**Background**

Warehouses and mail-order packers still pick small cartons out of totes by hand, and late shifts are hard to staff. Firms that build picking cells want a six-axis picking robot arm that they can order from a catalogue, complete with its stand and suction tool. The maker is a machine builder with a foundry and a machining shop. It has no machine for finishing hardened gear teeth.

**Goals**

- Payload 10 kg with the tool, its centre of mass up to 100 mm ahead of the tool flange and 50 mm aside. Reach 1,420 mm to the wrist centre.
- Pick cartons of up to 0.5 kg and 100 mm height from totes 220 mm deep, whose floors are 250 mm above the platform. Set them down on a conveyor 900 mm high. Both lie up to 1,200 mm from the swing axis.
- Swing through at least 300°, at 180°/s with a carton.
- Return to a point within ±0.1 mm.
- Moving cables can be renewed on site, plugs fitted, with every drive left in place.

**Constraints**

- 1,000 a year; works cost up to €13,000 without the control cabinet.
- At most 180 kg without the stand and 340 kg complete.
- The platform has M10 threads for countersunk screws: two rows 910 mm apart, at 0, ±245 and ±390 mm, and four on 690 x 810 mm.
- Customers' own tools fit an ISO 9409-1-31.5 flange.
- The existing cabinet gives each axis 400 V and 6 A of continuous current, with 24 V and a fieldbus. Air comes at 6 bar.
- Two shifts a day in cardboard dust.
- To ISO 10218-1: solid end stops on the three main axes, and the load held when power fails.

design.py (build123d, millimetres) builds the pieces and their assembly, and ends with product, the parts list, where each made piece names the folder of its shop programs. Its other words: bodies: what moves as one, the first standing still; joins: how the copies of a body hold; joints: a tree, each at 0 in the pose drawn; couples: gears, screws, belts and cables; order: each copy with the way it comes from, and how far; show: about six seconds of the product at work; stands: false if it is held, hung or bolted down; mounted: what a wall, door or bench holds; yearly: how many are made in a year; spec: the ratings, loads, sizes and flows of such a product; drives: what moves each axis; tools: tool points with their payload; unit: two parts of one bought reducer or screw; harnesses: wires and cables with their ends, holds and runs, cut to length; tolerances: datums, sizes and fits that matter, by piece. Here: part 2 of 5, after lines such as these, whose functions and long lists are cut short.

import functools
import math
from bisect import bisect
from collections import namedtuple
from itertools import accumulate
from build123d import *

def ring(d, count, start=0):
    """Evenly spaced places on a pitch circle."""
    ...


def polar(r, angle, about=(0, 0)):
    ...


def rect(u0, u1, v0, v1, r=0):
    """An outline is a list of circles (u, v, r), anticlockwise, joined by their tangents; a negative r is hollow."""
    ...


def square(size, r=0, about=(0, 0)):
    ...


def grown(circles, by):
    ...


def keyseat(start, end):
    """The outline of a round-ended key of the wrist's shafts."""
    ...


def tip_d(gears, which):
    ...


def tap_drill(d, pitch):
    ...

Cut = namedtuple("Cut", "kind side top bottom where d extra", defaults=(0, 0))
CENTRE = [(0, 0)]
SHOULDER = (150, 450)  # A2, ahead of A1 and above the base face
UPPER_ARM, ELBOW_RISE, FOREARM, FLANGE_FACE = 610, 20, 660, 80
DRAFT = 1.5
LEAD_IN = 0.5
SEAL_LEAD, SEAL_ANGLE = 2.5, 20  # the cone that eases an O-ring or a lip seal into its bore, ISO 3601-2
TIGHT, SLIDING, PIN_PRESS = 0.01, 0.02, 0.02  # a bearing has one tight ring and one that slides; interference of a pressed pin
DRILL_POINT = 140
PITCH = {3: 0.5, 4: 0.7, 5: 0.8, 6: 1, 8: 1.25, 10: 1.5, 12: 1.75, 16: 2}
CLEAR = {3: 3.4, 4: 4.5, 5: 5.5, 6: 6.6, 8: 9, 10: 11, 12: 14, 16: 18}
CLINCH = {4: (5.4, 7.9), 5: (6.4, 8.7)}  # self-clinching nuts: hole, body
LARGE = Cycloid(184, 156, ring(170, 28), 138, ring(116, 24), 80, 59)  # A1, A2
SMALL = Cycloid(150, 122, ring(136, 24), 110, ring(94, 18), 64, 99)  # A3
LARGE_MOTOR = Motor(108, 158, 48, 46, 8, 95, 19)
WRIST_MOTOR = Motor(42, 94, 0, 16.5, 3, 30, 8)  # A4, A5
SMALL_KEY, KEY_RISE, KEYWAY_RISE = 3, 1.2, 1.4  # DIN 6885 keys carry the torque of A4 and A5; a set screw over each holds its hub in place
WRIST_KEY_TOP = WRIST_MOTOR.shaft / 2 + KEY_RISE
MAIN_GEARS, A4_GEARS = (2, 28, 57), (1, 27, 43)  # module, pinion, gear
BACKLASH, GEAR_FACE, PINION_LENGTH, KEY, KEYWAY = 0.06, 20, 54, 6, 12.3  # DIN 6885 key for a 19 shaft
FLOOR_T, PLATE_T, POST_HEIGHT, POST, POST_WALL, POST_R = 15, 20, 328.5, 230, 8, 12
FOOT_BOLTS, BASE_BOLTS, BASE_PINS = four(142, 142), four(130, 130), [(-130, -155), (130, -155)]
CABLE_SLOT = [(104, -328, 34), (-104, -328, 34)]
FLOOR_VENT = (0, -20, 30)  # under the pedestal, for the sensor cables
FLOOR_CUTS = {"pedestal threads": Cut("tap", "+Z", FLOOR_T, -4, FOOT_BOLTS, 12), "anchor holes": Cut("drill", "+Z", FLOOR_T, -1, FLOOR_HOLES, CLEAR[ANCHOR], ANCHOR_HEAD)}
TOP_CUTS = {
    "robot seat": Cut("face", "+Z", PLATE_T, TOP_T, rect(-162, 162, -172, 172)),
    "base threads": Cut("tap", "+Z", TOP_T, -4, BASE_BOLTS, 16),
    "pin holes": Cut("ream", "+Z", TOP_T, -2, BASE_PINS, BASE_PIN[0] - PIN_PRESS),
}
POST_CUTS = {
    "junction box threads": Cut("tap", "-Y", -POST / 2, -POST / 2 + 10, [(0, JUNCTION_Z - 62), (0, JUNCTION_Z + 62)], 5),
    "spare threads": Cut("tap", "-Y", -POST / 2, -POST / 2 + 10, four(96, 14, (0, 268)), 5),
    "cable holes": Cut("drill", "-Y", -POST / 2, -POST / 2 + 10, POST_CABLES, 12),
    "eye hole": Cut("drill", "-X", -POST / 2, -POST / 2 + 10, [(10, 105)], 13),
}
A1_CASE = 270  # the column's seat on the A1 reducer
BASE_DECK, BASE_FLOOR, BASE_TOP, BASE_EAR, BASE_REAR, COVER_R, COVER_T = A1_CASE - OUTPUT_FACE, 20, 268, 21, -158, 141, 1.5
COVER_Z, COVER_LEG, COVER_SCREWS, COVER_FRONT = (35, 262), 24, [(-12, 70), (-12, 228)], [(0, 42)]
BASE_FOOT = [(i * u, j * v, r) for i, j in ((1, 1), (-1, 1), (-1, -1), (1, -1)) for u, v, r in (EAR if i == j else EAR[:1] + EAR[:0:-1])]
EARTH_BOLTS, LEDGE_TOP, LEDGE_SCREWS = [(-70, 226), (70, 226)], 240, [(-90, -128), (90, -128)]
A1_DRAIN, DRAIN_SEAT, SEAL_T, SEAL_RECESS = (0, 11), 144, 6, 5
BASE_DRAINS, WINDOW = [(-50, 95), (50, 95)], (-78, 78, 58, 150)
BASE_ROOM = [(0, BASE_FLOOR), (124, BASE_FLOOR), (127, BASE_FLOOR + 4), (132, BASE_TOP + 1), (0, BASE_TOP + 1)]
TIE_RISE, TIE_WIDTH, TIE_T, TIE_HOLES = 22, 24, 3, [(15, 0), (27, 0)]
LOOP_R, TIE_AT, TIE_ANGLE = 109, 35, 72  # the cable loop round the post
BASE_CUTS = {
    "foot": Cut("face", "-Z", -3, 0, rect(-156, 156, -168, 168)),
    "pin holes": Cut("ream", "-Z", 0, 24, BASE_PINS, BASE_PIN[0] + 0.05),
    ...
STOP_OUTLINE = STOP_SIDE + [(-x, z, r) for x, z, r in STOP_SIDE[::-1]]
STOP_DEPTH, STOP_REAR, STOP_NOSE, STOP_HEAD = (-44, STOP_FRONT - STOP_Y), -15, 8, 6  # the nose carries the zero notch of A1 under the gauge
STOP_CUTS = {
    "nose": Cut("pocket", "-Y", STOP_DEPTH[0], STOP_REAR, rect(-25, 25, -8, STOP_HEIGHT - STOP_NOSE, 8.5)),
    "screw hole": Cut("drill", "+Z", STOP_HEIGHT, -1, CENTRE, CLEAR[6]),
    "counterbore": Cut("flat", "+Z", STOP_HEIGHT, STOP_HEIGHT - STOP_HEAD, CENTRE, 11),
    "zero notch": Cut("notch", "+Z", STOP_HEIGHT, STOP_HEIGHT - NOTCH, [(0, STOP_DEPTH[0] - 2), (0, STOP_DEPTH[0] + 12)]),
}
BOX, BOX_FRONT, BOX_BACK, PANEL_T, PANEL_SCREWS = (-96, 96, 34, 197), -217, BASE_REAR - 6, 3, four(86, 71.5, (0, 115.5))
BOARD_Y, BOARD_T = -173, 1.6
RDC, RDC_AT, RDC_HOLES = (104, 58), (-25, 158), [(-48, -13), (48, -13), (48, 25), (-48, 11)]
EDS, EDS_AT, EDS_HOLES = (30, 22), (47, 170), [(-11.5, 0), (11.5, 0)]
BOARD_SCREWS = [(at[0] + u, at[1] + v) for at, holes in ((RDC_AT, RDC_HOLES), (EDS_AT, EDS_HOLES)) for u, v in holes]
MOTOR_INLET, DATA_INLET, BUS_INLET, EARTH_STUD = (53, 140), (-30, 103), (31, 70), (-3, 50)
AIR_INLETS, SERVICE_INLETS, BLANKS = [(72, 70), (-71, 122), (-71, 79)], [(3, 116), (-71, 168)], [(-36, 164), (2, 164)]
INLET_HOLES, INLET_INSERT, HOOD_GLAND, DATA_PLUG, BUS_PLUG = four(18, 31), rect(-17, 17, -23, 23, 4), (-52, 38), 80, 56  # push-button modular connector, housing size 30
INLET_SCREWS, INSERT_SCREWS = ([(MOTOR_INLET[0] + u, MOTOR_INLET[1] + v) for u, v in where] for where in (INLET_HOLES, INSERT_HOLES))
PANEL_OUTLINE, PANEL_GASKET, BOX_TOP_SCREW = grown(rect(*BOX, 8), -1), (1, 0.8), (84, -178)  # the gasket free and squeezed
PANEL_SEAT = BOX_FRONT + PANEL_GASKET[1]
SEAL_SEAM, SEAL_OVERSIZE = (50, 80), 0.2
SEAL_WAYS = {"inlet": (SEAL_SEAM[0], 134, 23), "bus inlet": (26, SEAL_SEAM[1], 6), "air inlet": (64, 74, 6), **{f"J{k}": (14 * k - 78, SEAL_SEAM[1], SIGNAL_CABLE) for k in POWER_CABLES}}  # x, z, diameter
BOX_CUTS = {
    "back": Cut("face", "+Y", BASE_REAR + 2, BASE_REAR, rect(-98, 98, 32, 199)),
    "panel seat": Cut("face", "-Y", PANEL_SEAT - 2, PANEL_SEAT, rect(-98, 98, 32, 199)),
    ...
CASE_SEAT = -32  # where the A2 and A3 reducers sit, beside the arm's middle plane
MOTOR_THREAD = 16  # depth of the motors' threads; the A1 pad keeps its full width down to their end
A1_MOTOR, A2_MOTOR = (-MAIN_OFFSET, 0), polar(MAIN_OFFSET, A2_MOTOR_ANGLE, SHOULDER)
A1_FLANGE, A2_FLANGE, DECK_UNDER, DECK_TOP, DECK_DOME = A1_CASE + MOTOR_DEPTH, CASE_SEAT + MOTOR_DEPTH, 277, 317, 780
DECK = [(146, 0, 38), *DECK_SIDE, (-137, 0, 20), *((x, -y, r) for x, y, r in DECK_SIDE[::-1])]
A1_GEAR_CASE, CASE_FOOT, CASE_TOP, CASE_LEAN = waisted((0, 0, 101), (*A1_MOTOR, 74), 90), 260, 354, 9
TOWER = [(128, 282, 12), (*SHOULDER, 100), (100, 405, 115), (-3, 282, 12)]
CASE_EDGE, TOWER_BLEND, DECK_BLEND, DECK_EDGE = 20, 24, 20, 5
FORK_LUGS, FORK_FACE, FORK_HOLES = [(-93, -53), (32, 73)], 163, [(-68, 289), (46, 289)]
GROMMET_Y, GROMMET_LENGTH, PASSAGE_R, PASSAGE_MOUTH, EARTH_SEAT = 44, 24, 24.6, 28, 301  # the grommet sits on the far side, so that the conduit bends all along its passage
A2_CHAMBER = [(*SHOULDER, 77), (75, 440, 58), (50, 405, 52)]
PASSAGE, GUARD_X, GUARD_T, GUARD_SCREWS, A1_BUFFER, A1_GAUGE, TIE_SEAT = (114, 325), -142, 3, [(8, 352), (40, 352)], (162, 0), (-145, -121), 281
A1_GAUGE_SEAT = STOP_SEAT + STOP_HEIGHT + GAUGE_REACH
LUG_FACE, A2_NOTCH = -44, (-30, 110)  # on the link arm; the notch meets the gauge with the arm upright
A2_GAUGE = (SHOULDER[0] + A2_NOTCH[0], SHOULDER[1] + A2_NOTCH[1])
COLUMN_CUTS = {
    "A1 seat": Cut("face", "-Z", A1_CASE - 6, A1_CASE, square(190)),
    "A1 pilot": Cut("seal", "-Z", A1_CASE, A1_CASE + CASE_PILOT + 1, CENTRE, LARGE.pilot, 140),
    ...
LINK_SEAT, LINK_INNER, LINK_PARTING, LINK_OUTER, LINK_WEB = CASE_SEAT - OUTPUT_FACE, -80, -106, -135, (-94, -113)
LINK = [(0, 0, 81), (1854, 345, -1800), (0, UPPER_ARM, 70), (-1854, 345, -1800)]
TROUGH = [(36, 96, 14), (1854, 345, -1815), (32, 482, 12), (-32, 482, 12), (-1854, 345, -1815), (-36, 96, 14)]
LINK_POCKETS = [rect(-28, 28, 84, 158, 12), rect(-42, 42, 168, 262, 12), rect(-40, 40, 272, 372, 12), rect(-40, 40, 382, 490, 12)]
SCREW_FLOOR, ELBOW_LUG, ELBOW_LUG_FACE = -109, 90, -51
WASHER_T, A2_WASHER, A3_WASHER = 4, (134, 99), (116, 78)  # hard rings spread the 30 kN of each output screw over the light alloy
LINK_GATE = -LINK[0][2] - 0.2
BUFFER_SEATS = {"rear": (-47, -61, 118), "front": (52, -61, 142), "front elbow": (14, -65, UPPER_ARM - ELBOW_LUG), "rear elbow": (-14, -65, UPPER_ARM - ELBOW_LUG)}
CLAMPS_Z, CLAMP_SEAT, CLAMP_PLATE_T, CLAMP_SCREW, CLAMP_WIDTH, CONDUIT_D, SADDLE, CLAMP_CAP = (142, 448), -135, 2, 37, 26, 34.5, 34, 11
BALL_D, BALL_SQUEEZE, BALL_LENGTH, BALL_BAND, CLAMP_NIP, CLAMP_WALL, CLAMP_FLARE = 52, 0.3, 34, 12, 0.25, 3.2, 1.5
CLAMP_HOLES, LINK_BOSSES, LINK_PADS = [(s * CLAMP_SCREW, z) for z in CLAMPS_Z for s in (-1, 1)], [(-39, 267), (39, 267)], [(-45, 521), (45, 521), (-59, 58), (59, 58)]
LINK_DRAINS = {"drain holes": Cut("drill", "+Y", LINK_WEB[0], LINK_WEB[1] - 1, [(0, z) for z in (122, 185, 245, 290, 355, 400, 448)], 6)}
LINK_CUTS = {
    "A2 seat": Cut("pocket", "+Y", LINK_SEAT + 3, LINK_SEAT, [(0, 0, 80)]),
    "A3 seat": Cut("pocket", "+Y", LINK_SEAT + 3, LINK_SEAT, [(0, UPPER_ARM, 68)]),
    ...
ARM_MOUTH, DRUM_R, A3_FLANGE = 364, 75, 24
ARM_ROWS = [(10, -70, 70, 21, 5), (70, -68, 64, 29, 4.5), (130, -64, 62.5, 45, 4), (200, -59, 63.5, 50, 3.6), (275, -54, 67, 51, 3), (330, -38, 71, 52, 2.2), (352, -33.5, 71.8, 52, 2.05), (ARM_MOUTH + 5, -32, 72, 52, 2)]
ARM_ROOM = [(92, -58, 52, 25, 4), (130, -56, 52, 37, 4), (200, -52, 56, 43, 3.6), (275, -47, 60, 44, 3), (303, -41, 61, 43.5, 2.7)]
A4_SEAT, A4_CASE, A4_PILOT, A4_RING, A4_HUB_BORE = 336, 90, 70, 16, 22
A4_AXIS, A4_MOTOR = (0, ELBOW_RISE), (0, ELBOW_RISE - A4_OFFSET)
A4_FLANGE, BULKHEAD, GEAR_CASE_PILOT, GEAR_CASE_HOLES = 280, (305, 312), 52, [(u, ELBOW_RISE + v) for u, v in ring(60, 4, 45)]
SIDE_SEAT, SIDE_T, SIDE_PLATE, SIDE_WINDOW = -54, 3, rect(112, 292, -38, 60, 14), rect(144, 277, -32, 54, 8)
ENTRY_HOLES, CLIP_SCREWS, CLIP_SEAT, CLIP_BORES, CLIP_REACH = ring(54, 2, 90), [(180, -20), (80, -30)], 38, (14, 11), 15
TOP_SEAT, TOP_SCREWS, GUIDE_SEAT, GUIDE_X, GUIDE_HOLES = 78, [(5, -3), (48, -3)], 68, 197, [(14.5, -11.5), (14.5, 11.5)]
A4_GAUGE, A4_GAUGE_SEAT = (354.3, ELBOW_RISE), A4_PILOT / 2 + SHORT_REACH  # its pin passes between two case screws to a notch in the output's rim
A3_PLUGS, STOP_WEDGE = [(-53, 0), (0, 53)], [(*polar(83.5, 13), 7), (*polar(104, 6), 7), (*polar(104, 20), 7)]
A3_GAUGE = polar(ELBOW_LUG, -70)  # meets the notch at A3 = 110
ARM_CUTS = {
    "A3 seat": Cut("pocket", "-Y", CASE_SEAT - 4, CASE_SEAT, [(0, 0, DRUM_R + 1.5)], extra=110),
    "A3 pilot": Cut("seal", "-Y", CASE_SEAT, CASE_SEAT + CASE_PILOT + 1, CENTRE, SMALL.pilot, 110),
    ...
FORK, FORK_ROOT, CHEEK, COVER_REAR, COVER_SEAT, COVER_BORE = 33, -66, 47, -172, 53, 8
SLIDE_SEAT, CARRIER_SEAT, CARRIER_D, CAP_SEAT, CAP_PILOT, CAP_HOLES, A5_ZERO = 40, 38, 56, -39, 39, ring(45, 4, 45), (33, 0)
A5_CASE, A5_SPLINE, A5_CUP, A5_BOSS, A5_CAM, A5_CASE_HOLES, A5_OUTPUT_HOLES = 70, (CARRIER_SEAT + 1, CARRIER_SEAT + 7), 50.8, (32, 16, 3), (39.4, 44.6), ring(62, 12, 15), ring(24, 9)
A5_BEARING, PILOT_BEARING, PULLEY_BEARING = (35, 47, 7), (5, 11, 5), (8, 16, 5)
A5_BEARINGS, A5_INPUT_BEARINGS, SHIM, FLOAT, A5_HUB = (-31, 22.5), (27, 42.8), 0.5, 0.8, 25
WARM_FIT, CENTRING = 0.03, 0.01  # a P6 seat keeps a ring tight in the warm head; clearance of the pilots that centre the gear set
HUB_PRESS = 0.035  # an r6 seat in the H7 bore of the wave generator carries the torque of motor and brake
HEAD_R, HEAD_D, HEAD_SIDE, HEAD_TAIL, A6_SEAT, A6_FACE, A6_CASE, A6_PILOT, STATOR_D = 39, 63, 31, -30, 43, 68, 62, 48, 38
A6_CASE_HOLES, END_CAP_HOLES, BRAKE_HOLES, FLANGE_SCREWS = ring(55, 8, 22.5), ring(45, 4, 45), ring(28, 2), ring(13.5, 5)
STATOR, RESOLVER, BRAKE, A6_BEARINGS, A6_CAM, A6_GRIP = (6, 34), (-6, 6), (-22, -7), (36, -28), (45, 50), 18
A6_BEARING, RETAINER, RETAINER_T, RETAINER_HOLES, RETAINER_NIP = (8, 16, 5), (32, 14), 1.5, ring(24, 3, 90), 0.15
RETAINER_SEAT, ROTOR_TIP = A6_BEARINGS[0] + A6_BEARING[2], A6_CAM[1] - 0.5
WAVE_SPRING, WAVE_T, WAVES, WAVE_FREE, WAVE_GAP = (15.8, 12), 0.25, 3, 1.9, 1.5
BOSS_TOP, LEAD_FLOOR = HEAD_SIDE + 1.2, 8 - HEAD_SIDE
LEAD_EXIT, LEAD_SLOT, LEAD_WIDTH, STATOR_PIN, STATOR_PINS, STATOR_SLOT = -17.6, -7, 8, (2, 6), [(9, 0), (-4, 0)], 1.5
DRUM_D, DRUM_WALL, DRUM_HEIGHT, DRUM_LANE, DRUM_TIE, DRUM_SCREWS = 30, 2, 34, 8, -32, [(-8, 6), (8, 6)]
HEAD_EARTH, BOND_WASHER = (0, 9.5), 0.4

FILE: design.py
HEAD_CUTS = {
    "tail": Cut("face", "-X", -HEAD_R - 1, HEAD_TAIL, rect(-35, 35, -28, 28)),
    "motor bore": Cut("fit", "-X", HEAD_TAIL, STATOR[1], CENTRE, STATOR_D),
    "lead groove": Cut("pocket", "-X", HEAD_TAIL, -9, [(y, LEAD_SLOT, LEAD_WIDTH / 2) for y in (-10, LEAD_EXIT)]),
    "nose": Cut("face", "+X", A6_SEAT + 4, A6_SEAT, square(66)),
    "A6 pilot": Cut("fit", "+X", A6_SEAT, A6_SEAT - 1.5, CENTRE, A6_PILOT),
    "retainer seat": Cut("bore", "+X", A6_SEAT - 1.5, RETAINER_SEAT - RETAINER_NIP, CENTRE, A6_PILOT - 0.4),
    "bearing seat": Cut("fit", "+X", RETAINER_SEAT - RETAINER_NIP, A6_BEARINGS[0], CENTRE, A6_BEARING[1] - TIGHT),
    "shaft hole": Cut("bore", "+X", A6_BEARINGS[0], STATOR[1] - 0.5, CENTRE, RETAINER[1]),
    "retainer threads": Cut("tap", "+X", RETAINER_SEAT - RETAINER_NIP, STATOR[1] - 1, RETAINER_HOLES, 3),
    "A6 case threads": Cut("tap", "+X", A6_SEAT, A6_SEAT - 8, A6_CASE_HOLES, 3),
    "end cap threads": Cut("tap", "-X", HEAD_TAIL, HEAD_TAIL + 7, END_CAP_HOLES, 3),
    "drive side": Cut("face", "+Y", HEAD_SIDE + 3, BOSS_TOP, rect(-41, 48, -41, 41)),
    "flexspline seat": Cut("ring", "+Y", BOSS_TOP, HEAD_SIDE, CENTRE, 96, A5_BOSS[1] - CENTRING),
    "trunnion": Cut("ring", "+Y", HEAD_SIDE, A5_BEARINGS[1], CENTRE, CARRIER_D + 1, A5_BEARING[0] + TIGHT),
    "trunnion relief": Cut("ring", "+Y", A5_BEARINGS[1], A5_BEARINGS[1] - 0.7, CENTRE, CARRIER_D + 1, 38.5),
    "input bearing seat": Cut("fit", "+Y", BOSS_TOP, A5_INPUT_BEARINGS[0] - FLOAT, CENTRE, PILOT_BEARING[1] + SLIDING / 2),
    "A5 output threads": Cut("tap", "+Y", HEAD_SIDE, HEAD_SIDE - 8.2, A5_OUTPUT_HOLES, 4),
    "bearing side": Cut("face", "-Y", -HEAD_SIDE - 3, -HEAD_SIDE, rect(-41, 48, -41, 41)),
    "support bearing seat": Cut("fit", "-Y", -HEAD_SIDE, -HEAD_SIDE + A5_BEARING[2], CENTRE, A5_BEARING[1] - WARM_FIT),
    "ring relief": Cut("bore", "-Y", -HEAD_SIDE + 7, LEAD_FLOOR, CENTRE, 43),
    "lead way": Cut("pocket", "-Y", LEAD_FLOOR, -10, [(s * 9, LEAD_SLOT, LEAD_WIDTH / 2) for s in (1, -1)]),
    "stator pin holes": Cut("ream", "-Y", LEAD_FLOOR, LEAD_FLOOR + 5, STATOR_PINS, STATOR_PIN[0]),
    "drum and earth threads": Cut("tap", "-Y", LEAD_FLOOR, LEAD_FLOOR + 7, DRUM_SCREWS + [HEAD_EARTH], 3),
    "A5 zero hole": Cut("ream", "-Y", -HEAD_SIDE, -HEAD_SIDE + 5, [A5_ZERO], 4),
}
TOOL_CIRCLE = ring(31.5, 8, 90)  # ISO 9409-1-31.5: the pin hole, then seven M5
FLANGE_T = FLANGE_FACE - A6_FACE
FLANGE_CUTS = {
    "tool threads": Cut("tap", "+Z", FLANGE_T, 3.5, TOOL_CIRCLE[1:], 5),
    "pin hole": Cut("ream", "+Z", FLANGE_T, -0.5, TOOL_CIRCLE[:1], 5),
    "screw holes": Cut("drill", "+Z", 3, -2.5, FLANGE_SCREWS, CLEAR[3]),
}
FLANGE_MARK = {"zero mark": Cut("drill", "+Y", 20, 19.5, [(0, 2)], 2)}  # meets the line on the reducer at A6 = 0

# turned pieces: steps (diameter, from, to) outside and inside
Turned = namedtuple("Turned", "outside inside")
PINION = Turned([(tip_d(MAIN_GEARS, 1), 0, GEAR_FACE + 2), (36, GEAR_FACE + 2, PINION_LENGTH)], [(LARGE_MOTOR.shaft, 0, PINION_LENGTH)])
INPUT_GEAR = Turned([(tip_d(MAIN_GEARS, 2), 0, GEAR_FACE)], [(LARGE_MOTOR.shaft, 0, GEAR_FACE)])
A4_PINION = Turned([(18, 0, 6.5), (tip_d(A4_GEARS, 1), 6.5, 15.5)], [(WRIST_MOTOR.shaft, 0, 15.5)])
A4_SHAFT = Turned([(20 + TIGHT, 0, 7), (23, 7, 8), (tip_d(A4_GEARS, 2), 8, 17), (26, 17, 25.5), (A4_HUB_BORE - SLIDING, 25.5, 52.5)], [(16, 0, 52.5)])
CABLE_TUBE = Turned([(15, -92, -22), (14, -22, 4)], [(12, -92, 4)])
A5_SHAFT = Turned([(5 + TIGHT / 2, A5_INPUT_BEARINGS[0], 32), (6.5, 32, 38.5), (A5_HUB + 3, 38.5, A5_CAM[0]), (A5_HUB + HUB_PRESS, A5_CAM[0], A5_INPUT_BEARINGS[1]),
                   (8 + TIGHT / 2, A5_INPUT_BEARINGS[1], 58)], [])
CARRIER_SHOULDER = A5_BEARINGS[1] + A5_BEARING[2]
CARRIER = Turned([(CARRIER_D + TIGHT, A5_BEARINGS[1], CARRIER_SEAT), (A5_CASE - 0.4, CARRIER_SEAT, A5_SPLINE[0])],
                 [(A5_BEARING[1] - TIGHT, A5_BEARINGS[1], CARRIER_SHOULDER), (44, CARRIER_SHOULDER, 31.2), (53, 31.2, A5_SPLINE[0])])
A5_LID = Turned([(19, 42, A5_SPLINE[1]), (A5_CASE - CENTRING, A5_SPLINE[1], CHEEK), (44, CHEEK, 49.3)], [(14.5, 42, A5_INPUT_BEARINGS[1]), (PULLEY_BEARING[1] + SLIDING / 2, A5_INPUT_BEARINGS[1], 49.3)])
CAP_SHOULDER = CAP_SEAT - A5_BEARINGS[0] + SHIM
SUPPORT_CAP = Turned([(A5_BEARING[0] - SLIDING / 2, -14, CAP_SHOULDER), (CAP_PILOT + TIGHT, CAP_SHOULDER, 0), (51, 0, 3)], [(DRUM_D + 1, -14, 3)])
SPRING_SEAT = HEAD_TAIL - A6_BEARINGS[1] + WAVE_GAP
END_CAP = Turned([(STATOR_D - 0.03, -8, 0), (52, 0, 4)], [(A6_BEARING[1] + SLIDING, -8, SPRING_SEAT), (11, SPRING_SEAT, 0.5)])  # the rear bearing slides in it
ROTOR_SHAFT = Turned([(8 - 2 * SLIDING, -28, -23), (10, -23, 6), (12, 6, 33), (10, 33, A6_BEARINGS[0]), (8 - SLIDING / 2, A6_BEARINGS[0], RETAINER_SEAT - 0.3), (6 - SLIDING / 2, RETAINER_SEAT - 0.3, ROTOR_TIP)], [])
LEAD_DRUM = Turned([(DRUM_D, 0, DRUM_HEIGHT)], [(DRUM_D - 2 * DRUM_WALL, DRUM_WALL, DRUM_HEIGHT)])
TOOL_FLANGE = Turned([(24 - SLIDING, -2, 0), (40, 0, FLANGE_T)], [(20, 3, FLANGE_T)])
PINION_SCREW, A4_HUB, A4_HUB_SCREW, ROTOR_FLAT = 3.2, -29, -25, 2.5
A4_KEY, A5_KEY, A4_KEY_TOP = (26.5, 12), (49.8, 8), A4_HUB_BORE / 2 + KEY_RISE  # start, length
A4_PINION_CUTS = {"set screw": Cut("tap", "+X", 9, 2.5, [(0, PINION_SCREW)], 3)}
A4_SHAFT_CUTS = {"keyseat": Cut("pocket", "+X", A4_KEY_TOP - 1, A4_KEY_TOP - SMALL_KEY, keyseat(A4_KEY[0], sum(A4_KEY)))}
A5_SHAFT_CUTS = {
    "keyseat": Cut("pocket", "+X", WRIST_KEY_TOP - 1, WRIST_KEY_TOP - SMALL_KEY, keyseat(A5_KEY[0], sum(A5_KEY) + SMALL_KEY)),
    "room for the lid": Cut("ring", "+Z", A5_INPUT_BEARINGS[1], A5_LID.outside[0][1] - 0.6, CENTRE, A5_HUB - 4, 10),
}
ROTOR_SHAFT_CUTS = {"flat": Cut("pocket", "+X", 3.1, ROTOR_FLAT, rect(-6, 6, RETAINER_SEAT + 1, ROTOR_TIP + 3, 2.5)), "end thread": Cut("tap", "+Z", ROTOR_TIP, ROTOR_TIP - 8, CENTRE, 3)}
CARRIER_CUTS = {"screw holes": Cut("drill", "+Z", A5_SPLINE[0], CARRIER_SEAT - 0.5, A5_CASE_HOLES, CLEAR[3])}
A5_LID_CUTS = {"screw holes": Cut("drill", "+Z", CHEEK, A5_SPLINE[1] - 0.5, A5_CASE_HOLES, CLEAR[3])}
SUPPORT_CAP_CUTS = {"screw holes": Cut("drill", "+Z", 3, -0.5, CAP_HOLES, CLEAR[3])}
END_CAP_CUTS = {"screw holes": Cut("drill", "+Z", 4, -0.5, END_CAP_HOLES, CLEAR[3]), "brake holes": Cut("drill", "+Z", 4, -8.5, BRAKE_HOLES, CLEAR[3])}
DRUM_CUTS = {
    "gap": Cut("pocket", "+Z", DRUM_HEIGHT, DRUM_HEIGHT - DRUM_LANE, rect(-17, 17, -19, -9.5, 3.5)),
    "lead opening": Cut("pocket", "-Z", 0, DRUM_WALL + 0.5, [(6.5, -8, 2.5), (10.3, -0.5, 2.5), (-10.3, -0.5, 2.5), (-6.5, -8, 2.5)]),
    "earth opening": Cut("pocket", "-Z", 0, DRUM_WALL + 0.5, [(0, 0, 3.4), (*HEAD_EARTH, 3.4)]),
    "screw holes": Cut("drill", "-Z", 0, DRUM_WALL + 0.5, DRUM_SCREWS, CLEAR[3]),
}
DRUM_TIE_HOLE = {"tie hole": Cut("drill", "+X", DRUM_D / 2, DRUM_D / 2 - 7, [(polar(DRUM_D / 2 - 1, DRUM_TIE)[1], DRUM_HEIGHT - DRUM_LANE)], 3)}

# ---------------------------------------------------------------- suction tool, z from the flange face, cranked toward +y
TUBE_D, TUBE_WALL, TUBE_R, TUBE_START, TUBE_KNEE, TUBE_CRANK, TUBE_ANGLE, TUBE_END, CUP_Y = 12, 2.5, 20, 7, 150, 68, 45, 95, 103
TUBE_LEVEL = TUBE_KNEE + TUBE_CRANK / math.tan(math.radians(TUBE_ANGLE))
ADAPTER, ADAPTER_TURN = Turned([(20 - SLIDING, -3, 0), (46, 0, 6)], []), 22.5  # turned on the flange, so that a key reaches all four screws past the closed clamp
ADAPTER_CIRCLE = ring(31.5, 8, 90 - ADAPTER_TURN)
JAW, JAW_Z, JAW_SCREWS, JAW_SEAT, ADAPTER_SCREWS = (0.5, 10, 20), (13, 36), [(-13, 25), (13, 25)], -5, [ADAPTER_CIRCLE[k] for k in (2, 3, 6, 7)]
ADAPTER_JAW, CLAMP_JAW = rect(JAW[0], JAW[1], -JAW[2], JAW[2], 1), rect(-JAW[1], -JAW[0], -JAW[2], JAW[2], 1)
ADAPTER_CUTS = {
    "tube seat": Cut("flat", "+Z", JAW_Z[1], TUBE_START, CENTRE, TUBE_D),
    "screw holes": Cut("drill", "+Z", 6, -1, ADAPTER_SCREWS, CLEAR[5]),
    "pin hole": Cut("ream", "-Z", 0, 3, ADAPTER_CIRCLE[:1], 5.05),
    "clamp threads": Cut("tap", "+X", JAW[1], -1.5, JAW_SCREWS, 5),
}
JAW_CUTS = {
    "tube seat": Cut("flat", "+Z", JAW_Z[1], JAW_Z[0] - 0.5, CENTRE, TUBE_D),
    "screw holes": Cut("drill", "-X", -JAW[1], 0, JAW_SCREWS, CLEAR[5]),
    "counterbores": Cut("flat", "-X", -JAW[1], JAW_SEAT, JAW_SCREWS, 10),
}
CUP_HOLDER, CUP_HOLDER_T = [(0, 0, 11), (-7, -21, 3), (7, -21, 3)], 22
CUP_HOLDER_CUTS = {
    "plunger thread": Cut("tap", "+Z", CUP_HOLDER_T / 2, -CUP_HOLDER_T / 2 - 2, CENTRE, 10, 1),
    "tube seat": Cut("flat", "-Y", -24, TUBE_END - CUP_Y, CENTRE, TUBE_D + 0.1),
    "set screw": Cut("tap", "+Z", CUP_HOLDER_T / 2, 3, [(0, -16)], 5),
}


# ================================================================ modelling helpers
def spot(axis, level, u=0, v=0):
    """The point at level along an axis, with u and v along the two others."""
    point = [u, v]
    point.insert("XYZ".index(axis[-1]), level)
    return Vector(*point)


def way(side):
    return spot(side, -1 if side[0] == "-" else 1)


def seat(side, level, u=0, v=0):
    """A place whose z points to that side."""
    return Plane(spot(side, level, u, v), x_dir=(0, 1, 0) if side[-1] == "X" else (1, 0, 0), z_dir=way(side)).location


def tangents(circles, grow=0):
    """For each circle of an outline: where the outline meets it, the middle of its arc, where it leaves, and its radius."""
    pairs = zip(circles, circles[1:] + circles[:1])
    normals = [math.degrees(math.atan2(b[1] - a[1], b[0] - a[0]) - math.acos((a[2] - b[2]) / math.dist(a[:2], b[:2]))) for a, b in pairs]
    arcs = []
    for (u, v, r), before, after in zip(circles, normals[-1:] + normals, normals):
        sweep = (after - before) % 360 if r >= 0 else -((before - after) % 360)
        arcs.append((*(polar(r + grow, before + sweep * k, (u, v)) for k in (0, 0.5, 1)), r + grow))
    return arcs


def outline(axis, level, circles, grow=0):
    """The sketch of an outline, square to an axis."""
    if len(circles) == 1:
        return Face(Wire.make_circle(circles[0][2] + grow, Plane(seat(axis[-1], level, *circles[0][:2]))))
    arcs, edges = tangents(circles, grow), []
    for (start, middle, end, r), following in zip(arcs, arcs[1:] + arcs[:1]):
        if r:
            edges.append(Edge.make_three_point_arc(*(spot(axis, level, *p) for p in (start, middle, end))))
        edges.append(Edge.make_line(spot(axis, level, *end), spot(axis, level, *following[0])))
    return Face(Wire(edges))


def slab(axis, start, end, circles, mode=Mode.ADD):
    """Extrudes an outline along an axis."""
    extrude(outline(axis, start, circles), abs(end - start), dir=spot(axis, end - start).normalized(), mode=mode)


def rounds(axis, start, end, d, places=CENTRE, mode=Mode.ADD):
    """Extrudes a circle at each place."""
    extrude([outline(axis, start, [(u, v, d / 2)]) for u, v in places], abs(end - start), dir=spot(axis, end - start).normalized(), mode=mode)


def holes(axis, start, end, d, places=CENTRE):
    rounds(axis, start, end, d, places, Mode.SUBTRACT)


def hexagon(flats):
    return [(u, v, 0) for u, v in ring(flats / math.cos(math.radians(30)), 6)]


def half_section(points):
    return Face(Wire.make_polygon([(r, 0, z) for r, z in points]))


def spin(points, mode=Mode.ADD):
    """Revolves a half section (r, z) about z."""
    revolve(half_section(points), Axis.Z, mode=mode)


def stepped(steps, inside=False):
    """The profile (r, z) of turned steps, with a lead-in on each outward edge."""
    s, points = -1 if inside else 1, []
    for k, (d, z0, z1) in enumerate(steps):
        c = min(LEAD_IN if d > 23 else 0.3, (z1 - z0) / 4)
        first, last = (not 0 <= n < len(steps) or s * steps[n][0] < s * d for n in (k - 1, k + 1))
        points += [(d / 2 - s * c, z0), (d / 2, z0 + c)] if first else [(d / 2, z0)]
        points += [(d / 2, z1 - c), (d / 2 - s * c, z1)] if last else [(d / 2, z1)]
    return points


def profiles(piece):
    """Outside and inside profile of a turned piece, both with z rising; a blind bore ends square."""
    outer, inner = stepped(piece.outside), stepped(piece.inside, True)
    low, high = outer[0][1], outer[-1][1]
    if not inner:
        return outer, [(0, low), (0, high)]
    if inner[0][1] > low:
        inner[:2] = [(0, low), (0, inner[0][1]), (inner[1][0], inner[0][1])]
    if inner[-1][1] < high:
        inner[-2:] = [(inner[-2][0], inner[-1][1]), (0, inner[-1][1]), (0, high)]
    return outer, inner


def turn(piece):
    outer, inner = profiles(piece)
    spin(outer + inner[::-1])


def drafted(axis, start, end, circles, parting=0, edges=(0, 0), draft=DRAFT):
    """A cast or moulded body: the outline holds at the parting and narrows away from it; edges rounds its two ends."""
    widest = min(max(parting, min(start, end)), max(start, end))
    levels = list(dict.fromkeys((start, widest, end)))
    solid = Solid.make_loft([outline(axis, z, circles, -abs(z - widest) * math.tan(math.radians(draft))).outer_wire() for z in levels], ruled=True)
    for level, radius in zip((start, end), edges):
        if radius:
            rim = min(solid.faces(), key=lambda f: abs(f.center().dot(way(axis)) - level))
            solid = solid.fillet(radius, rim.edges())
    return solid


def hole_profile(cut):
    """Half section of a bored, drilled, reamed or tapped hole, down from its mouth."""
    r, depth, cone = cut.d / 2, abs(cut.top - cut.bottom), 1 / math.tan(math.radians(DRILL_POINT / 2))
    if cut.kind == "ring":
        return [(cut.extra / 2, 0), (r, 0), (r, -depth), (cut.extra / 2, -depth)]
    bevel = LEAD_IN if cut.kind == "fit" else cut.extra / 2 - r if cut.kind == "drill" else 0
    mouth = [(0, 0), (r + bevel, 0), (r, -bevel)] if bevel > 0 else [(0, 0), (r, 0)]
    if cut.kind == "seal":
        mouth = [(0, 0), (r + SEAL_LEAD * math.tan(math.radians(SEAL_ANGLE)), 0), (r, -SEAL_LEAD)]
    if cut.kind in ("tap", "ream"):
        pitch = cut.kind == "tap" and (cut.extra or PITCH[cut.d])
        core, under = (tap_drill(cut.d, pitch) / 2, 2 * pitch) if pitch else (round(cut.d - 0.2, 1) / 2, 1)
        return mouth + [(r, -depth), (core, -depth), (core, -depth - under), (0, -depth - under - core * cone)]
    return mouth + [(r, -depth), (0, -depth - r * cone * (cut.kind == "drill"))]


def machine(cuts):
    """Takes the machined features off the piece, one after another."""
    for cut in cuts.values():
        if cut.kind in ("face", "pocket"):
            slab(cut.side, cut.top, cut.bottom, cut.where, Mode.SUBTRACT)
        elif cut.kind == "notch":
            add(drafted(cut.side, cut.top, cut.bottom, [(*end, abs(cut.top - cut.bottom) + 0.05) for end in cut.where], cut.top, draft=45), mode=Mode.SUBTRACT)
        else:
            tool = Solid.revolve(half_section(hole_profile(cut)), 360, Axis.Z)
            with Locations([seat(cut.side, cut.top, *place) for place in cut.where]):
                add(tool, mode=Mode.SUBTRACT)


def folded(path, t):
    """The edge-on outline of a strip bent along a middle line, with one thickness as inside radius."""
    right, left = [], []
    headings = [math.degrees(math.atan2(b[1] - a[1], b[0] - a[0])) for a, b in zip(path, path[1:])]
    for point, before, after in zip(path, headings[:1] + headings, headings + headings[-1:]):
        bend = (after - before + 180) % 360 - 180
        if bend:
            centre = polar(1.5 * t / math.cos(math.radians(bend / 2)), before + bend / 2 + math.copysign(90, bend), point)
            right.append((*centre, 2 * t if bend > 0 else -t))
            left.append((*centre, -t if bend > 0 else 2 * t))
        else:
            right.append((*polar(t / 2, before - 90, point), 0))
            left.append((*polar(t / 2, before + 90, point), 0))
    return right + left[::-1]


def section(x, z0, z1, half, n):
    """An arm's outline across x; n is 2 for an ellipse, 5 for nearly square. It leans in from y = 0 by the draft."""
    middle, high, lean, edges = (z0 + z1) / 2, (z1 - z0) / 2, half * math.tan(math.radians(DRAFT)), []
    turns = [k * math.pi / 400 for k in range(401)]
    rise = [math.sin(t) ** (2 / n) if 0 < k < 400 else 0 for k, t in enumerate(turns)]
    for wide in (half, -half):
        fine = [Vector(x, wide * r, middle + (high - lean * r) * math.copysign(abs(math.cos(t)) ** (2 / n), math.cos(t))) for t, r in zip(turns, rise)]
        run = [0, *accumulate((b - a).length for a, b in zip(fine, fine[1:]))]
        marks = [(bisect(run, s := run[-1] * k / 16) - 1, s) for k in range(1, 16)]
        points = [fine[0], *(fine[i] + (fine[i + 1] - fine[i]) * ((s - run[i]) / (run[i + 1] - run[i])) for i, s in marks), fine[-1]]
        ways = [Vector(0, s * wide, -lean).normalized() * (run[-1] / 16) for s in (1, -1)]
        edges.append(Edge.make_spline(points, ways, parameters=list(range(17)), scale=False))
    return Wire(edges)


def flowing(rows, count=20):
    """A smooth solid along x through the rows, lofted at even steps so that it never bulges."""
    rates = [[(v - u) / (b[0] - a[0]) for u, v in zip(a, b)] for a, b in zip(rows, rows[1:])]
    slopes = [rates[0], *([2 * p * q / (p + q) if p * q > 0 else 0 for p, q in zip(a, b)] for a, b in zip(rates, rates[1:])), rates[-1]]
    sections = []
    for i in range(count):
        x = rows[0][0] + (rows[-1][0] - rows[0][0]) * i / (count - 1)
        k = min(bisect([r[0] for r in rows], x), len(rows) - 1) - 1
        h = rows[k + 1][0] - rows[k][0]
        t = (x - rows[k][0]) / h
        sections.append(section(*((1 + 2 * t) * (1 - t) ** 2 * a + t * (1 - t) ** 2 * h * p + t * t * (3 - 2 * t) * b + t * t * (t - 1) * h * q
                                  for a, b, p, q in zip(rows[k], rows[k + 1], slopes[k], slopes[k + 1]))))
    return Solid.make_loft(sections)


def cut_teeth(module, teeth, z0, z1):
    """Cuts the gaps of 20 degree involute teeth; a tooth stands on +x."""
    pitch, pressure = module * teeth / 2, math.radians(20)
    base, root, beyond = pitch * math.cos(pressure), pitch - 1.25 * module, pitch + 1.2 * module
    involute = lambda a: math.tan(a) - a
    half_tooth = lambda r: math.degrees((math.pi * module / 2 - BACKLASH) / (2 * pitch) + involute(pressure) - involute(math.acos(min(base / r, 1))))
    radii = [root, *(max(base, root) + (beyond - max(base, root)) * k / 6 for k in range(1, 7))]
    flanks = [[Vector(*polar(r, 180 / teeth + s * (180 / teeth - half_tooth(r))), z0) for r in radii] for s in (-1, 1)]
    gap = Face(Wire([*(Edge.make_spline(f) for f in flanks), *(Edge.make_line(flanks[0][k], flanks[1][k]) for k in (0, -1))]))
    extrude([gap.rotate(Axis.Z, 360 * k / teeth) for k in range(teeth)], z1 - z0, dir=(0, 0, 1), mode=Mode.SUBTRACT)


def cut_keyway(bore, z0, z1):
    """Cuts the way for a small key along a bore, toward +x."""
    slab("Z", z0, z1, rect(0, bore / 2 + KEYWAY_RISE, -SMALL_KEY / 2, SMALL_KEY / 2), Mode.SUBTRACT)


def dome(r, x, top):
    """A sphere with its crown at that height."""
    return Pos(x, 0, top - r) * Rot(90, 0, 0) * Solid.make_sphere(r)


def blend(part, solid, radius):
    """Adds a body to a casting, with a fillet where the two meet."""
    joined = part.solid() + solid
    add(joined.fillet(radius, new_edges(part.solid(), solid, combined=joined)), mode=Mode.REPLACE)


# ================================================================ stand
def floor_plate_blank():
    with BuildPart() as blank:
        slab("Z", 0, FLOOR_T, rect(-420, 420, -485, 485, 10))
        slab("Z", 0, FLOOR_T, CABLE_SLOT, Mode.SUBTRACT)
        slab("Z", 0, FLOOR_T, [FLOOR_VENT], Mode.SUBTRACT)
    return blank.part


def make_floor_plate():
    with BuildPart() as plate:
        add(floor_plate_blank())
        machine(FLOOR_CUTS)
    return plate.part


def make_pedestal_foot():
    with BuildPart() as foot:
        slab("Z", 0, PLATE_T, square(326, 20))
        holes("Z", 0, PLATE_T, 14.5, FOOT_BOLTS)
        holes("Z", 0, PLATE_T, 160)  # vent
    return foot.part


def make_pedestal_post():
    with BuildPart() as post:
        slab("Z", 0, POST_HEIGHT, square(POST, POST_R))
        slab("Z", 0, POST_HEIGHT, square(POST - 2 * POST_WALL, POST_R - POST_WALL), Mode.SUBTRACT)
        machine(POST_CUTS)
    return post.part


def pedestal_top_blank():
    with BuildPart() as blank:
        slab("Z", 0, PLATE_T, rect(-160, 160, -170, 170, 28))
        holes("Z", 0, PLATE_T, 160)  # vent
    return blank.part


def make_pedestal_top():
    with BuildPart() as top:
        add(pedestal_top_blank())
        machine(TOP_CUTS)
    return top.part


# ================================================================ base
def base_skin():
    with BuildPart() as skin:
        spin([(124, 0), (146, 0), (140, BASE_TOP), (130, BASE_TOP)])
        slab("X", -150, 150, [(4, 46, 0), (160, 46, 0), (160, 280, 0), (-2, 280, 0)], Mode.SUBTRACT)  # open behind the cover
        slab("X", -150, 150, [(5, 10, 0), (160, 10, 0), (160, 46, 0), (4, 46, 0)], Mode.SUBTRACT)
        spin([(124, 0), (140, 0), (138.5, 48), (125, 48)])  # rim inside the cover
        add(drafted("Z", -3, 23, BASE_FOOT, -3, (0, 3)))
        add(drafted("Z", -3, 204, rect(-99, 99, -165, -80, 12), -3, (0, 4), 1.2))
        add(drafted("Z", 194, LEDGE_TOP, rect(-93, 93, -144.5, -84, 10), 0, (0, 5)))  # ledge
        add(drafted("Z", 194, LEDGE_TOP - 1, [(26, -148, 12), (58, -122, 12), (-58, -122, 12), (-26, -148, 12)], 0, (0, 4), 1.2))  # cheeks of the stop block
        add([drafted("Z", -3, LEDGE_TOP + 1, [(x, y, 12)], -3, draft=1.2) for x, y in LEDGE_SCREWS])
        for s in (-1, 1):
            add(drafted("Z", -3, BASE_TOP - 4, square(34, 7, (s * 132, -13)), -3, draft=1.2))  # cover seats
        add(drafted("Z", 0, 50, rect(-11, 11, 120, 144, 4)))
        spin(BASE_ROOM, Mode.SUBTRACT)
        ramp = [(112, -46, 9), (136, 17, 9)]  # leads the cable loop from the cover on to the wall
        add(drafted("Z", 52, BASE_TOP + 2, ramp, BASE_TOP + 2, draft=1.2), mode=Mode.SUBTRACT)
        spin([(0, 0), (90, 0), (90, BASE_FLOOR), (86.5, BASE_FLOOR + 4), (82, BASE_DECK + 3), (0, BASE_DECK + 3)])  # post
    return skin.part


def window_print():
    """The print of the window's core leans on the rear wall and drops to the parting."""
    return Solid.make_loft([outline("Z", z, rect(WINDOW[0] - grow, WINDOW[1] + grow, -196 - grow, -160.5 - grow, 4)).outer_wire() for z, grow in ((-3, 3.5), (WINDOW[3], 0))], ruled=True)


def base_cores():
    with BuildPart() as window:
        slab("Y", -144, -70, rect(-82, 82, BASE_FLOOR + 8, 190, 10))
        slab("Y", -170, -140, rect(WINDOW[0] + 3, WINDOW[1] - 3, WINDOW[2] + 3, WINDOW[3] - 3, 11))
        add(window_print())
        spin(BASE_ROOM, Mode.SUBTRACT)
    with BuildPart() as post:
        spin([(0, -33), (69, -33), (72, -3), (67.5, BASE_DECK - 27), (64, BASE_DECK - 23), (37, BASE_DECK - 23), (36, BASE_DECK + 4), (34, BASE_DECK + 28), (0, BASE_DECK + 28)])
    return [post.part, window.part]


def make_base():
    with BuildPart() as base:
        add(base_skin())
        add(base_cores(), mode=Mode.SUBTRACT)
        machine(BASE_CUTS)
    return base.part


def half_shell(inner, outer, leg):
    return [(outer, -leg, 0), (0, 0, outer), (-outer, -leg, 0), (-inner, -leg, 0), (0, 0, -inner), (inner, -leg, 0)]


def make_base_cover():
    with BuildPart() as cover:
        slab("Z", *COVER_Z, half_shell(COVER_R, COVER_R + COVER_T, COVER_LEG))
        holes("X", -150, 150, CLEAR[6], COVER_SCREWS)
        holes("Y", 130, 150, CLEAR[6], COVER_FRONT)
    return cover.part


def make_brush_strip():
    with BuildPart() as brush:
        r, t, z = COVER_R, COVER_T, COVER_Z[1]
        revolve(half_section([(r - 1, z - 8), (r, z - 8), (r, z), (r + t, z), (r + t, z - 8), (r + t + 1, z - 8), (r + t + 1, z + 3), (r + t, z + 14), (r, z + 14), (r - 1, z + 3)]).rotate(Axis.Z, 3), Axis.Z, 174)
    return brush.part


def make_stop_block():
    with BuildPart() as block:
        slab("Y", *STOP_DEPTH, STOP_OUTLINE)
        machine(STOP_CUTS)
    return block.part

def connector_housing_casting():
    with BuildPart() as casting:
        back, front, floor = BASE_REAR + 2, PANEL_SEAT - 2, BOX_BACK - 2
        add(drafted("Y", back, front, rect(*BOX, 8), back))
        add(drafted("Y", floor, front - 1, rect(BOX[0] + 6, BOX[1] - 6, BOX[2] + 6, BOX[3] - 6, 10), front - 1, (3, 0)), mode=Mode.SUBTRACT)
        add([drafted("Y", back - 1, front, [(x, z, 7.5)], back) for x, z in PANEL_SCREWS])
        add([drafted("Y", back - 1, BOARD_Y - 2, [(x, z, 4)], back) for x, z in BOARD_SCREWS])
        window = [(66, 70, 12), (66, 140, 12), (42, 140, 12), (22, 118, -8), (-66, 98, 12), (-66, 70, 12)]
        add(drafted("Y", back + 1, floor - 1, window, floor - 1), mode=Mode.SUBTRACT)
    return casting.part


def make_connector_housing():
    with BuildPart() as housing:
        add(connector_housing_casting())
        machine(BOX_CUTS)
    return housing.part


def make_connector_panel():
    with BuildPart() as panel:
        slab("Z", 0, PANEL_T, PANEL_OUTLINE)
        slab("Z", 0, PANEL_T, [(MOTOR_INLET[0] + u, MOTOR_INLET[1] + v, r) for u, v, r in grown(INLET_INSERT, 2)], Mode.SUBTRACT)
        holes("Z", 0, PANEL_T, CLEAR[5], PANEL_SCREWS)
        holes("Z", 0, PANEL_T, 21, [DATA_INLET, BUS_INLET] + BLANKS)
        holes("Z", 0, PANEL_T, 17, SERVICE_INLETS + AIR_INLETS)
        holes("Z", 0, PANEL_T, CLINCH[4][0], INLET_SCREWS)
        holes("Z", 0, PANEL_T, CLEAR[3], INSERT_SCREWS)
        holes("Z", 0, PANEL_T, CLINCH[5][0], [EARTH_STUD])
    return panel.part


def make_panel_gasket():
    with BuildPart() as sheet:
        t = PANEL_GASKET[0]
        slab("Z", 0, t, PANEL_OUTLINE)
        slab("Z", 0, t, rect(BOX[0] + 6, BOX[1] - 6, BOX[2] + 6, BOX[3] - 6, 28), Mode.SUBTRACT)
        holes("Z", 0, t, CLEAR[5], PANEL_SCREWS)
    return sheet.part


def seal_part(mode):
    with BuildPart() as sheet:  # closes the connector housing against the cable well
        slab("Z", 0, SEAL_T, grown(BASE_CUTS["seal recess"].where, SEAL_OVERSIZE))
        slab("Z", 0, SEAL_T, rect(BOX[0], *SEAL_SEAM, BOX[3]), mode)
        for x, z, d in SEAL_WAYS.values():
            holes("Z", 0, SEAL_T, d, [(x, z)])
    return sheet.part


def make_cable_seal():
    return seal_part(Mode.SUBTRACT)


def make_cable_seal_tongue():
    return seal_part(Mode.INTERSECT)


def bare_board(size, mounts):
    with BuildPart() as board:
        slab("Z", 0, BOARD_T, rect(-size[0] / 2, size[0] / 2, -size[1] / 2, size[1] / 2))
        holes("Z", 0, BOARD_T, 3.2, mounts)
    return board.part


def make_resolver_board():
    return bare_board(RDC, RDC_HOLES)


def make_memory_board():
    return bare_board(EDS, EDS_HOLES)


def make_tie_bracket():
    with BuildPart() as bracket:
        t, w = TIE_T, TIE_WIDTH / 2
        slab("Y", -w, w, folded([(34, t / 2), (0, t / 2), (0, TIE_RISE - t / 2), (-48, TIE_RISE - t / 2)], t))
        holes("Z", 0, t, CLEAR[5], TIE_HOLES)
        holes("Z", TIE_RISE - t, TIE_RISE, 10, [(-TIE_AT, -w), (-TIE_AT, w)])  # waist for the strap
    return bracket.part


# ================================================================ rotating column
def column_body():
    """The domed deck sweeps up into the waisted gear case of A1, and both into the shoulder."""
    low = CASE_FOOT - 10
    with BuildPart() as deck:
        rounds("Z", low, DECK_TOP + 10, 420)
        add(dome(DECK_DOME, 0, DECK_TOP), mode=Mode.INTERSECT)
    with BuildPart() as body:
        add(drafted("Z", CASE_FOOT, CASE_TOP + 6, A1_GEAR_CASE, CASE_FOOT, draft=CASE_LEAN))
        add(dome(1000, -50, CASE_TOP), mode=Mode.INTERSECT)
        fillet(body.faces().filter_by(GeomType.SPHERE).edges(), CASE_EDGE)
        blend(body, drafted("Y", CASE_SEAT + 1, 22, TOWER, 0, (7, 7)), TOWER_BLEND)
        blend(body, deck.part, DECK_BLEND)
        extrude(outline("Z", low, square(500)) - outline("Z", low, DECK), DECK_TOP + 3 - low, dir=(0, 0, 1), mode=Mode.SUBTRACT)
        fillet([e for f in body.faces() if f.bounding_box().min.Z < low + 1 for e in f.edges() if e.bounding_box().min.Z > DECK_UNDER], DECK_EDGE)
    return body.part


def conduit_passage():
    """Flares like a trumpet toward the link arm, over a level floor."""
    (x, z), throat = PASSAGE, PASSAGE_R - GROMMET_Y * math.tan(math.radians(DRAFT))
    mouth = [(x, z + PASSAGE_MOUTH - throat - 1, PASSAGE_MOUTH)]
    rings = [outline("Y", 0, [(x, z, throat)]), outline("Y", CASE_SEAT - 4, mouth), outline("Y", -120, mouth, 2.2)]
    return [Solid.make_loft([face.outer_wire() for face in rings], ruled=True), drafted("Y", 0, 120, [(x, z, throat)], draft=-DRAFT)]


def column_skin():
    with BuildPart() as under:
        slab("Z", CASE_FOOT - 20, DECK_UNDER + 8, square(400))
        add(drafted("Y", -210, 210, rect(-220, 220, DECK_UNDER, DECK_TOP, 8)), mode=Mode.SUBTRACT)
    with BuildPart() as collar:
        rounds("Z", A1_CASE - 8, 285, LARGE.d)
        add(drafted("Y", -100, 100, rect(-120, 120, A1_CASE - 5, 310, 8)), mode=Mode.INTERSECT)
    with BuildPart() as ear:  # of the A1 gauge
        slab("Z", A1_CASE, DECK_TOP, [(-144.5, -122, 8), (-105, -112, 8), (-105, -50, 8), (-146.5, -44, 8)])
        add(drafted("Y", -20, -140, rect(-170, -80, CASE_FOOT, A1_GAUGE_SEAT + 4.5, 5)), mode=Mode.INTERSECT)
    with BuildPart() as pad:  # of the A1 motor, on a flared neck
        corners = [(A1_MOTOR[0] + s * u, s * v, 14) for s in (1, -1) for u, v in ((41, -41), (42.5, 0), (41, 41))]
        add(drafted("Z", A1_FLANGE - MOTOR_THREAD, CASE_TOP - 22, corners, A1_FLANGE, draft=24))
        slab("Z", A1_FLANGE - MOTOR_THREAD, A1_FLANGE + 6, corners)
        add(drafted("Y", -70, 70, rect(-170, 0, DECK_TOP, A1_FLANGE + 4, 4)), mode=Mode.INTERSECT)
    with BuildPart() as skin:
        add(column_body())
        add([drafted("Y", s * 100, s * FORK_FACE, rect(*lug, A1_CASE, 299, 4), 0, (0, 2)) for lug in FORK_LUGS for s in (-1, 1)])
        add(drafted("Z", DECK_TOP, A1_FLANGE - 12, [(*A1_MOTOR, 63.5)], DECK_TOP, (0, 7), 2))  # turret
        add([ear.part, pad.part])
        add(drafted("Y", -5, -78, [(144, 271, 4), (129, 303, 4), (116, 303, 4), (116, 271, 4)], 0, (0, 1.5)))  # front stop of A2
        add(under.part, mode=Mode.SUBTRACT)
        add(collar.part)
        add(drafted("Y", -5, -74, [(60, 358, 6), (32, 358, 6), (46, 340, 20)], 0, (0, 3.5)))  # rear stop of A2
        add(drafted("Y", -12, 53, rect(GUARD_X - 4, -115, 290, 364, 4)))
        add(drafted("Y", -5, CASE_SEAT - 3, [(*SHOULDER, LARGE.d / 2 + 3)]))
        add(drafted("Y", 5, 53, [(*SHOULDER, 73)], 0, (0, 10)))  # A2 gear case
        neck = square(112, 14, A2_MOTOR)
        add(drafted("Y", 5, A2_FLANGE + 3, neck[:3] + [(neck[3][0], 346, 14)]))
        add(drafted("Y", 5, GROMMET_Y + GROMMET_LENGTH / 2, [(*PASSAGE, 32), (118, 360, 5), (70, 352, 5), (70, 293, 5), (130, 293, 5)], 0, (0, 2)))  # boss of the grommet
        add(drafted("Y", -18, 18, rect(134, 178, 284, 314, 8), 0, (6, 6)))  # socket of the stop pin
        add(drafted("Y", CASE_SEAT + 4, 6, [(*A2_GAUGE, 10), (100, 520, 5), (146, 533, 5)]))  # ear of the A2 gauge
        add(conduit_passage(), mode=Mode.SUBTRACT)
    return skin.part


def column_cores():
    with BuildPart() as a1:  # oil chambers
        spin([(0, A1_CASE - 30), (75, A1_CASE - 30), (75, A1_CASE + 9), (73, A1_CASE + 10), (73, 326), (70, 334), (63, 340), (0, 342)])
        add(drafted("Z", 297, 340, [(A1_MOTOR[0] + 5, 0, 50)], 297, (4, 4)))
        rounds("Z", 310, A1_FLANGE + 28, 80, [A1_MOTOR])
        add(drafted("Y", -90, 90, rect(-170, 100, A1_CASE - 28, A1_FLANGE + 26, 8)), mode=Mode.INTERSECT)
    with BuildPart() as a2:
        add(drafted("Y", -10, 12, A2_CHAMBER, 0, (3, 3)))
        add(drafted("Y", 0, CASE_SEAT - 28, [(*SHOULDER, 74.8)]))
        add(drafted("Y", 0, 42, [(*SHOULDER, 63)], 0, (0, 5)))
        add(drafted("Y", 0, A2_FLANGE + 28, [(*A2_MOTOR, 42)]))
    return [a1.part, a2.part]


def make_rotating_column():
    with BuildPart() as column:
        add(column_skin())
        add(column_cores(), mode=Mode.SUBTRACT)
        machine(COLUMN_CUTS)
    return column.part


def make_cable_guard():
    with BuildPart() as guard:
        x = GUARD_X - GUARD_T / 2
        slab("Z", 278, 366, folded([(x, -14), (x, 62), polar(56, 49, (x, 62))], GUARD_T))
        slab("X", x - 5, x + 50, rect(56, 120, A1_CASE, 307, 3), Mode.SUBTRACT)  # its wing stands over the deck
        holes("X", x - 2, x + 2, CLEAR[5], GUARD_SCREWS)
    return guard.part


def make_pinion():
    with BuildPart() as pinion:
        turn(PINION)
        cut_teeth(MAIN_GEARS[0], MAIN_GEARS[1], *PINION.outside[0][1:])
        slab("Z", 0, PINION_LENGTH, rect(0, KEYWAY, -KEY / 2, KEY / 2), Mode.SUBTRACT)
    return pinion.part


def make_input_gear():
    with BuildPart() as gear:
        turn(INPUT_GEAR)
        cut_teeth(MAIN_GEARS[0], MAIN_GEARS[2], 0, GEAR_FACE)
        slab("Z", 0, GEAR_FACE, rect(0, KEYWAY, -KEY / 2, KEY / 2), Mode.SUBTRACT)
    return gear.part


# ================================================================ link arm
def link_arm_casting():
    with BuildPart() as link:
        add(drafted("Y", LINK_INNER, LINK_OUTER, LINK, LINK_PARTING, (7, 6), 3))
        slab("X", -90, 90, [(-140, -90, 0), (-118, -90, 0), (-140, 50, 0)], Mode.SUBTRACT)  # the shoulder end slopes in
        add(drafted("Y", LINK_PARTING + 11, LINK_PARTING - 11, rect(-13, 13, LINK_GATE - 1.8, -70, 2), LINK_PARTING))  # gate pad
        add(drafted("Y", LINK_OUTER - 1, LINK_WEB[1], TROUGH, LINK_OUTER - 1, (0, 6), 10), mode=Mode.SUBTRACT)
        add([drafted("Y", LINK_INNER + 1, LINK_WEB[0], pocket, 0, (0, 5), 3) for pocket in LINK_POCKETS], mode=Mode.SUBTRACT)
        for z, size in ((0, LARGE), (UPPER_ARM, SMALL)):
            add(drafted("Y", LINK_INNER - 5, LINK_SEAT + 3, [(0, z, size.output / 2 + 1)], LINK_PARTING))
        add([drafted("Y", -108, LINK_OUTER - 2.5, [(x, z, 10.5)], LINK_PARTING) for x, z in CLAMP_HOLES + LINK_BOSSES])
        add([drafted("Y", -125, LINK_OUTER - 2, [(x, z, 8.5)], LINK_PARTING, (0, 1)) for x, z in LINK_PADS])
        for name, x0, x1, half, face in (("rear", -50, -15, 18, LUG_FACE), ("front", 20, 55, 18, LUG_FACE), ("front elbow", -17, 17, 14, ELBOW_LUG_FACE)):
            z = BUFFER_SEATS[name][2]
            add(drafted("Y", LINK_PARTING - 4, face + 2, rect(x0, x1, z - half, z + half, 4), LINK_PARTING))  # stop lugs
    return link.part


def link_arm_cores():
    with BuildPart() as cores:  # the dished recesses of the screw rings
        for z, recess, dish in ((0, 65, 49), (UPPER_ARM, 56, 39)):
            add(drafted("Y", LINK_OUTER - 30, SCREW_FLOOR - 3, [(0, z, recess)], LINK_PARTING))
            add(drafted("Y", SCREW_FLOOR - 4, SCREW_FLOOR + 7, [(0, z, dish + 2)], LINK_OUTER, (0, 8), 40))
    return cores.solids()


def make_link_arm():
    with BuildPart() as link:
        add(link_arm_casting())
        add(link_arm_cores(), mode=Mode.SUBTRACT)
        machine(LINK_DRAINS | LINK_CUTS)
    return link.part


def washer_ring(outside, inside, screws):
    with BuildPart() as washer:
        rounds("Z", 0, WASHER_T, outside)
        holes("Z", 0, WASHER_T, inside)
        holes("Z", 0, WASHER_T, CLEAR[8], screws)
    return washer.part


def make_a2_washer_ring():
    return washer_ring(*A2_WASHER, LARGE.output_holes)


def make_a3_washer_ring():
    return washer_ring(*A3_WASHER, SMALL.output_holes)


def make_clamp_plate():
    with BuildPart() as plate:
        slab("Z", 0, CLAMP_PLATE_T, rect(-45, 45, -22, 22, 4))
        holes("Z", 0, CLAMP_PLATE_T, CLEAR[5], [(-CLAMP_SCREW, 0), (CLAMP_SCREW, 0)])
    return plate.part


def clamp_bore(length):
    """The ball's seat, flared toward both ends."""
    band, end = BALL_BAND / 2, CLAMP_WIDTH / 2 - 1.5
    throat = math.sqrt(BALL_D**2 / 4 - band**2)
    with BuildPart() as bore:
        with BuildSketch():
            with BuildLine():
                ThreePointArc((throat, -band), (BALL_D / 2, 0), (throat, band))
                side = [(throat, band), (throat + CLAMP_FLARE, end), (throat + CLAMP_FLARE, length / 2), (0, length / 2)]
                Polyline(*side, *((r, -y) for r, y in side[::-1]))
            make_face()
        revolve(axis=Axis.Y)
    return bore.part


def clamp_half(boss):
    """Half a conduit clamp, open toward -z, with screw bosses of that height."""
    with BuildPart() as half:
        w, rib = CLAMP_WIDTH / 2, CLAMP_WIDTH / 2 - 2.5
        rounds("Y", -w - 1, w + 1, BALL_D + 2 * CLAMP_WALL)
        slab("Z", 0, 3, rect(-46, 46, -w - 1, w + 1))
        add(drafted("Z", CLAMP_NIP, SADDLE + 1, rect(-44, 44, -w, w, 7)), mode=Mode.INTERSECT)
        for s in (-1, 1):
            add(drafted("Z", 1, boss, [(s * CLAMP_SCREW, 0, 5.8)], draft=0.8))
            add(drafted("Z", 1, boss, rect(-39, 39, s * rib - 1.5, s * rib + 1.5, 1.2), draft=0.8))
            add(drafted("Z", 1, boss, rect(s * CLAMP_SCREW - 1.4, s * CLAMP_SCREW + 1.4, -rib, rib, 0.8), draft=0.8))
            add(drafted("Z", -1, boss + 1, [(s * CLAMP_SCREW, 0, 3.2)], boss + 1, draft=0.8), mode=Mode.SUBTRACT)
        add(clamp_bore(CLAMP_WIDTH + 2), mode=Mode.SUBTRACT)
    return half.part


def make_clamp_saddle():
    return clamp_half(SADDLE)


def make_clamp_cap():
    return clamp_half(CLAMP_CAP)


# ================================================================ arm housing
def arm_skin():
    with BuildPart() as skin:
        add(flowing(ARM_ROWS))
        add(drafted("Y", -70, 70, rect(0, ARM_MOUTH + 3, -90, 90, 8), draft=1.2), mode=Mode.INTERSECT)
        add(drafted("Y", CASE_SEAT - 3, A3_FLANGE + 3, [(0, 0, DRUM_R + 1)], 0, (0, 8)))
        add(drafted("Y", -5, SIDE_SEAT - 3, rect(112, 294, -40, 61.5, 15)))
        add(drafted("Y", -5, -76, STOP_WEDGE))
        add(drafted("Y", CASE_SEAT + 1, 6, [(*A3_GAUGE, 10), (*polar(66, -52), 5), (*polar(66, -88), 5)]))  # ear of the A3 gauge
        add(drafted("Y", 5, CLIP_SEAT + 2, [(*CLIP_SCREWS[1], 8)]))
        add(drafted("Y", 5, A4_GAUGE_SEAT + 2, [(*A4_GAUGE, 8.5)]))  # boss of the A4 gauge
        for x, _ in TOP_SCREWS:
            add(drafted("Y", -15, 9, rect(x - 11, x + 11, 50, TOP_SEAT + 3, 4), 0, (3, 3)))
        add(drafted("Y", -18, 18, rect(GUIDE_X - 22, GUIDE_X + 22, 55, GUIDE_SEAT + 3, 3), 0, (2, 2)))
        add(drafted("Y", CASE_SEAT - 4, -5, [(0, 0, 58.5)], CASE_SEAT - 4, (0, 3)), mode=Mode.SUBTRACT)  # oil chamber
    return skin.part


def arm_core():
    with BuildPart() as core:
        add(flowing(ARM_ROOM))
        add(drafted("Y", -5, SIDE_SEAT - 28, grown(SIDE_WINDOW, 1.3)))
        rounds("X", BULKHEAD[0] - 8, BULKHEAD[1] + 4, GEAR_CASE_PILOT - 6, [A4_AXIS])
        rounds("X", BULKHEAD[1] + 2, ARM_MOUTH + 34, A4_PILOT - 6, [A4_AXIS])
        add(drafted("Y", -100, 100, rect(50, ARM_MOUTH + 32, -100, 100, 8)), mode=Mode.INTERSECT)
    return core.part


def make_arm_housing():
    with BuildPart() as arm:
        add(arm_skin())
        add(arm_core(), mode=Mode.SUBTRACT)
        machine(ARM_CUTS)
    return arm.part
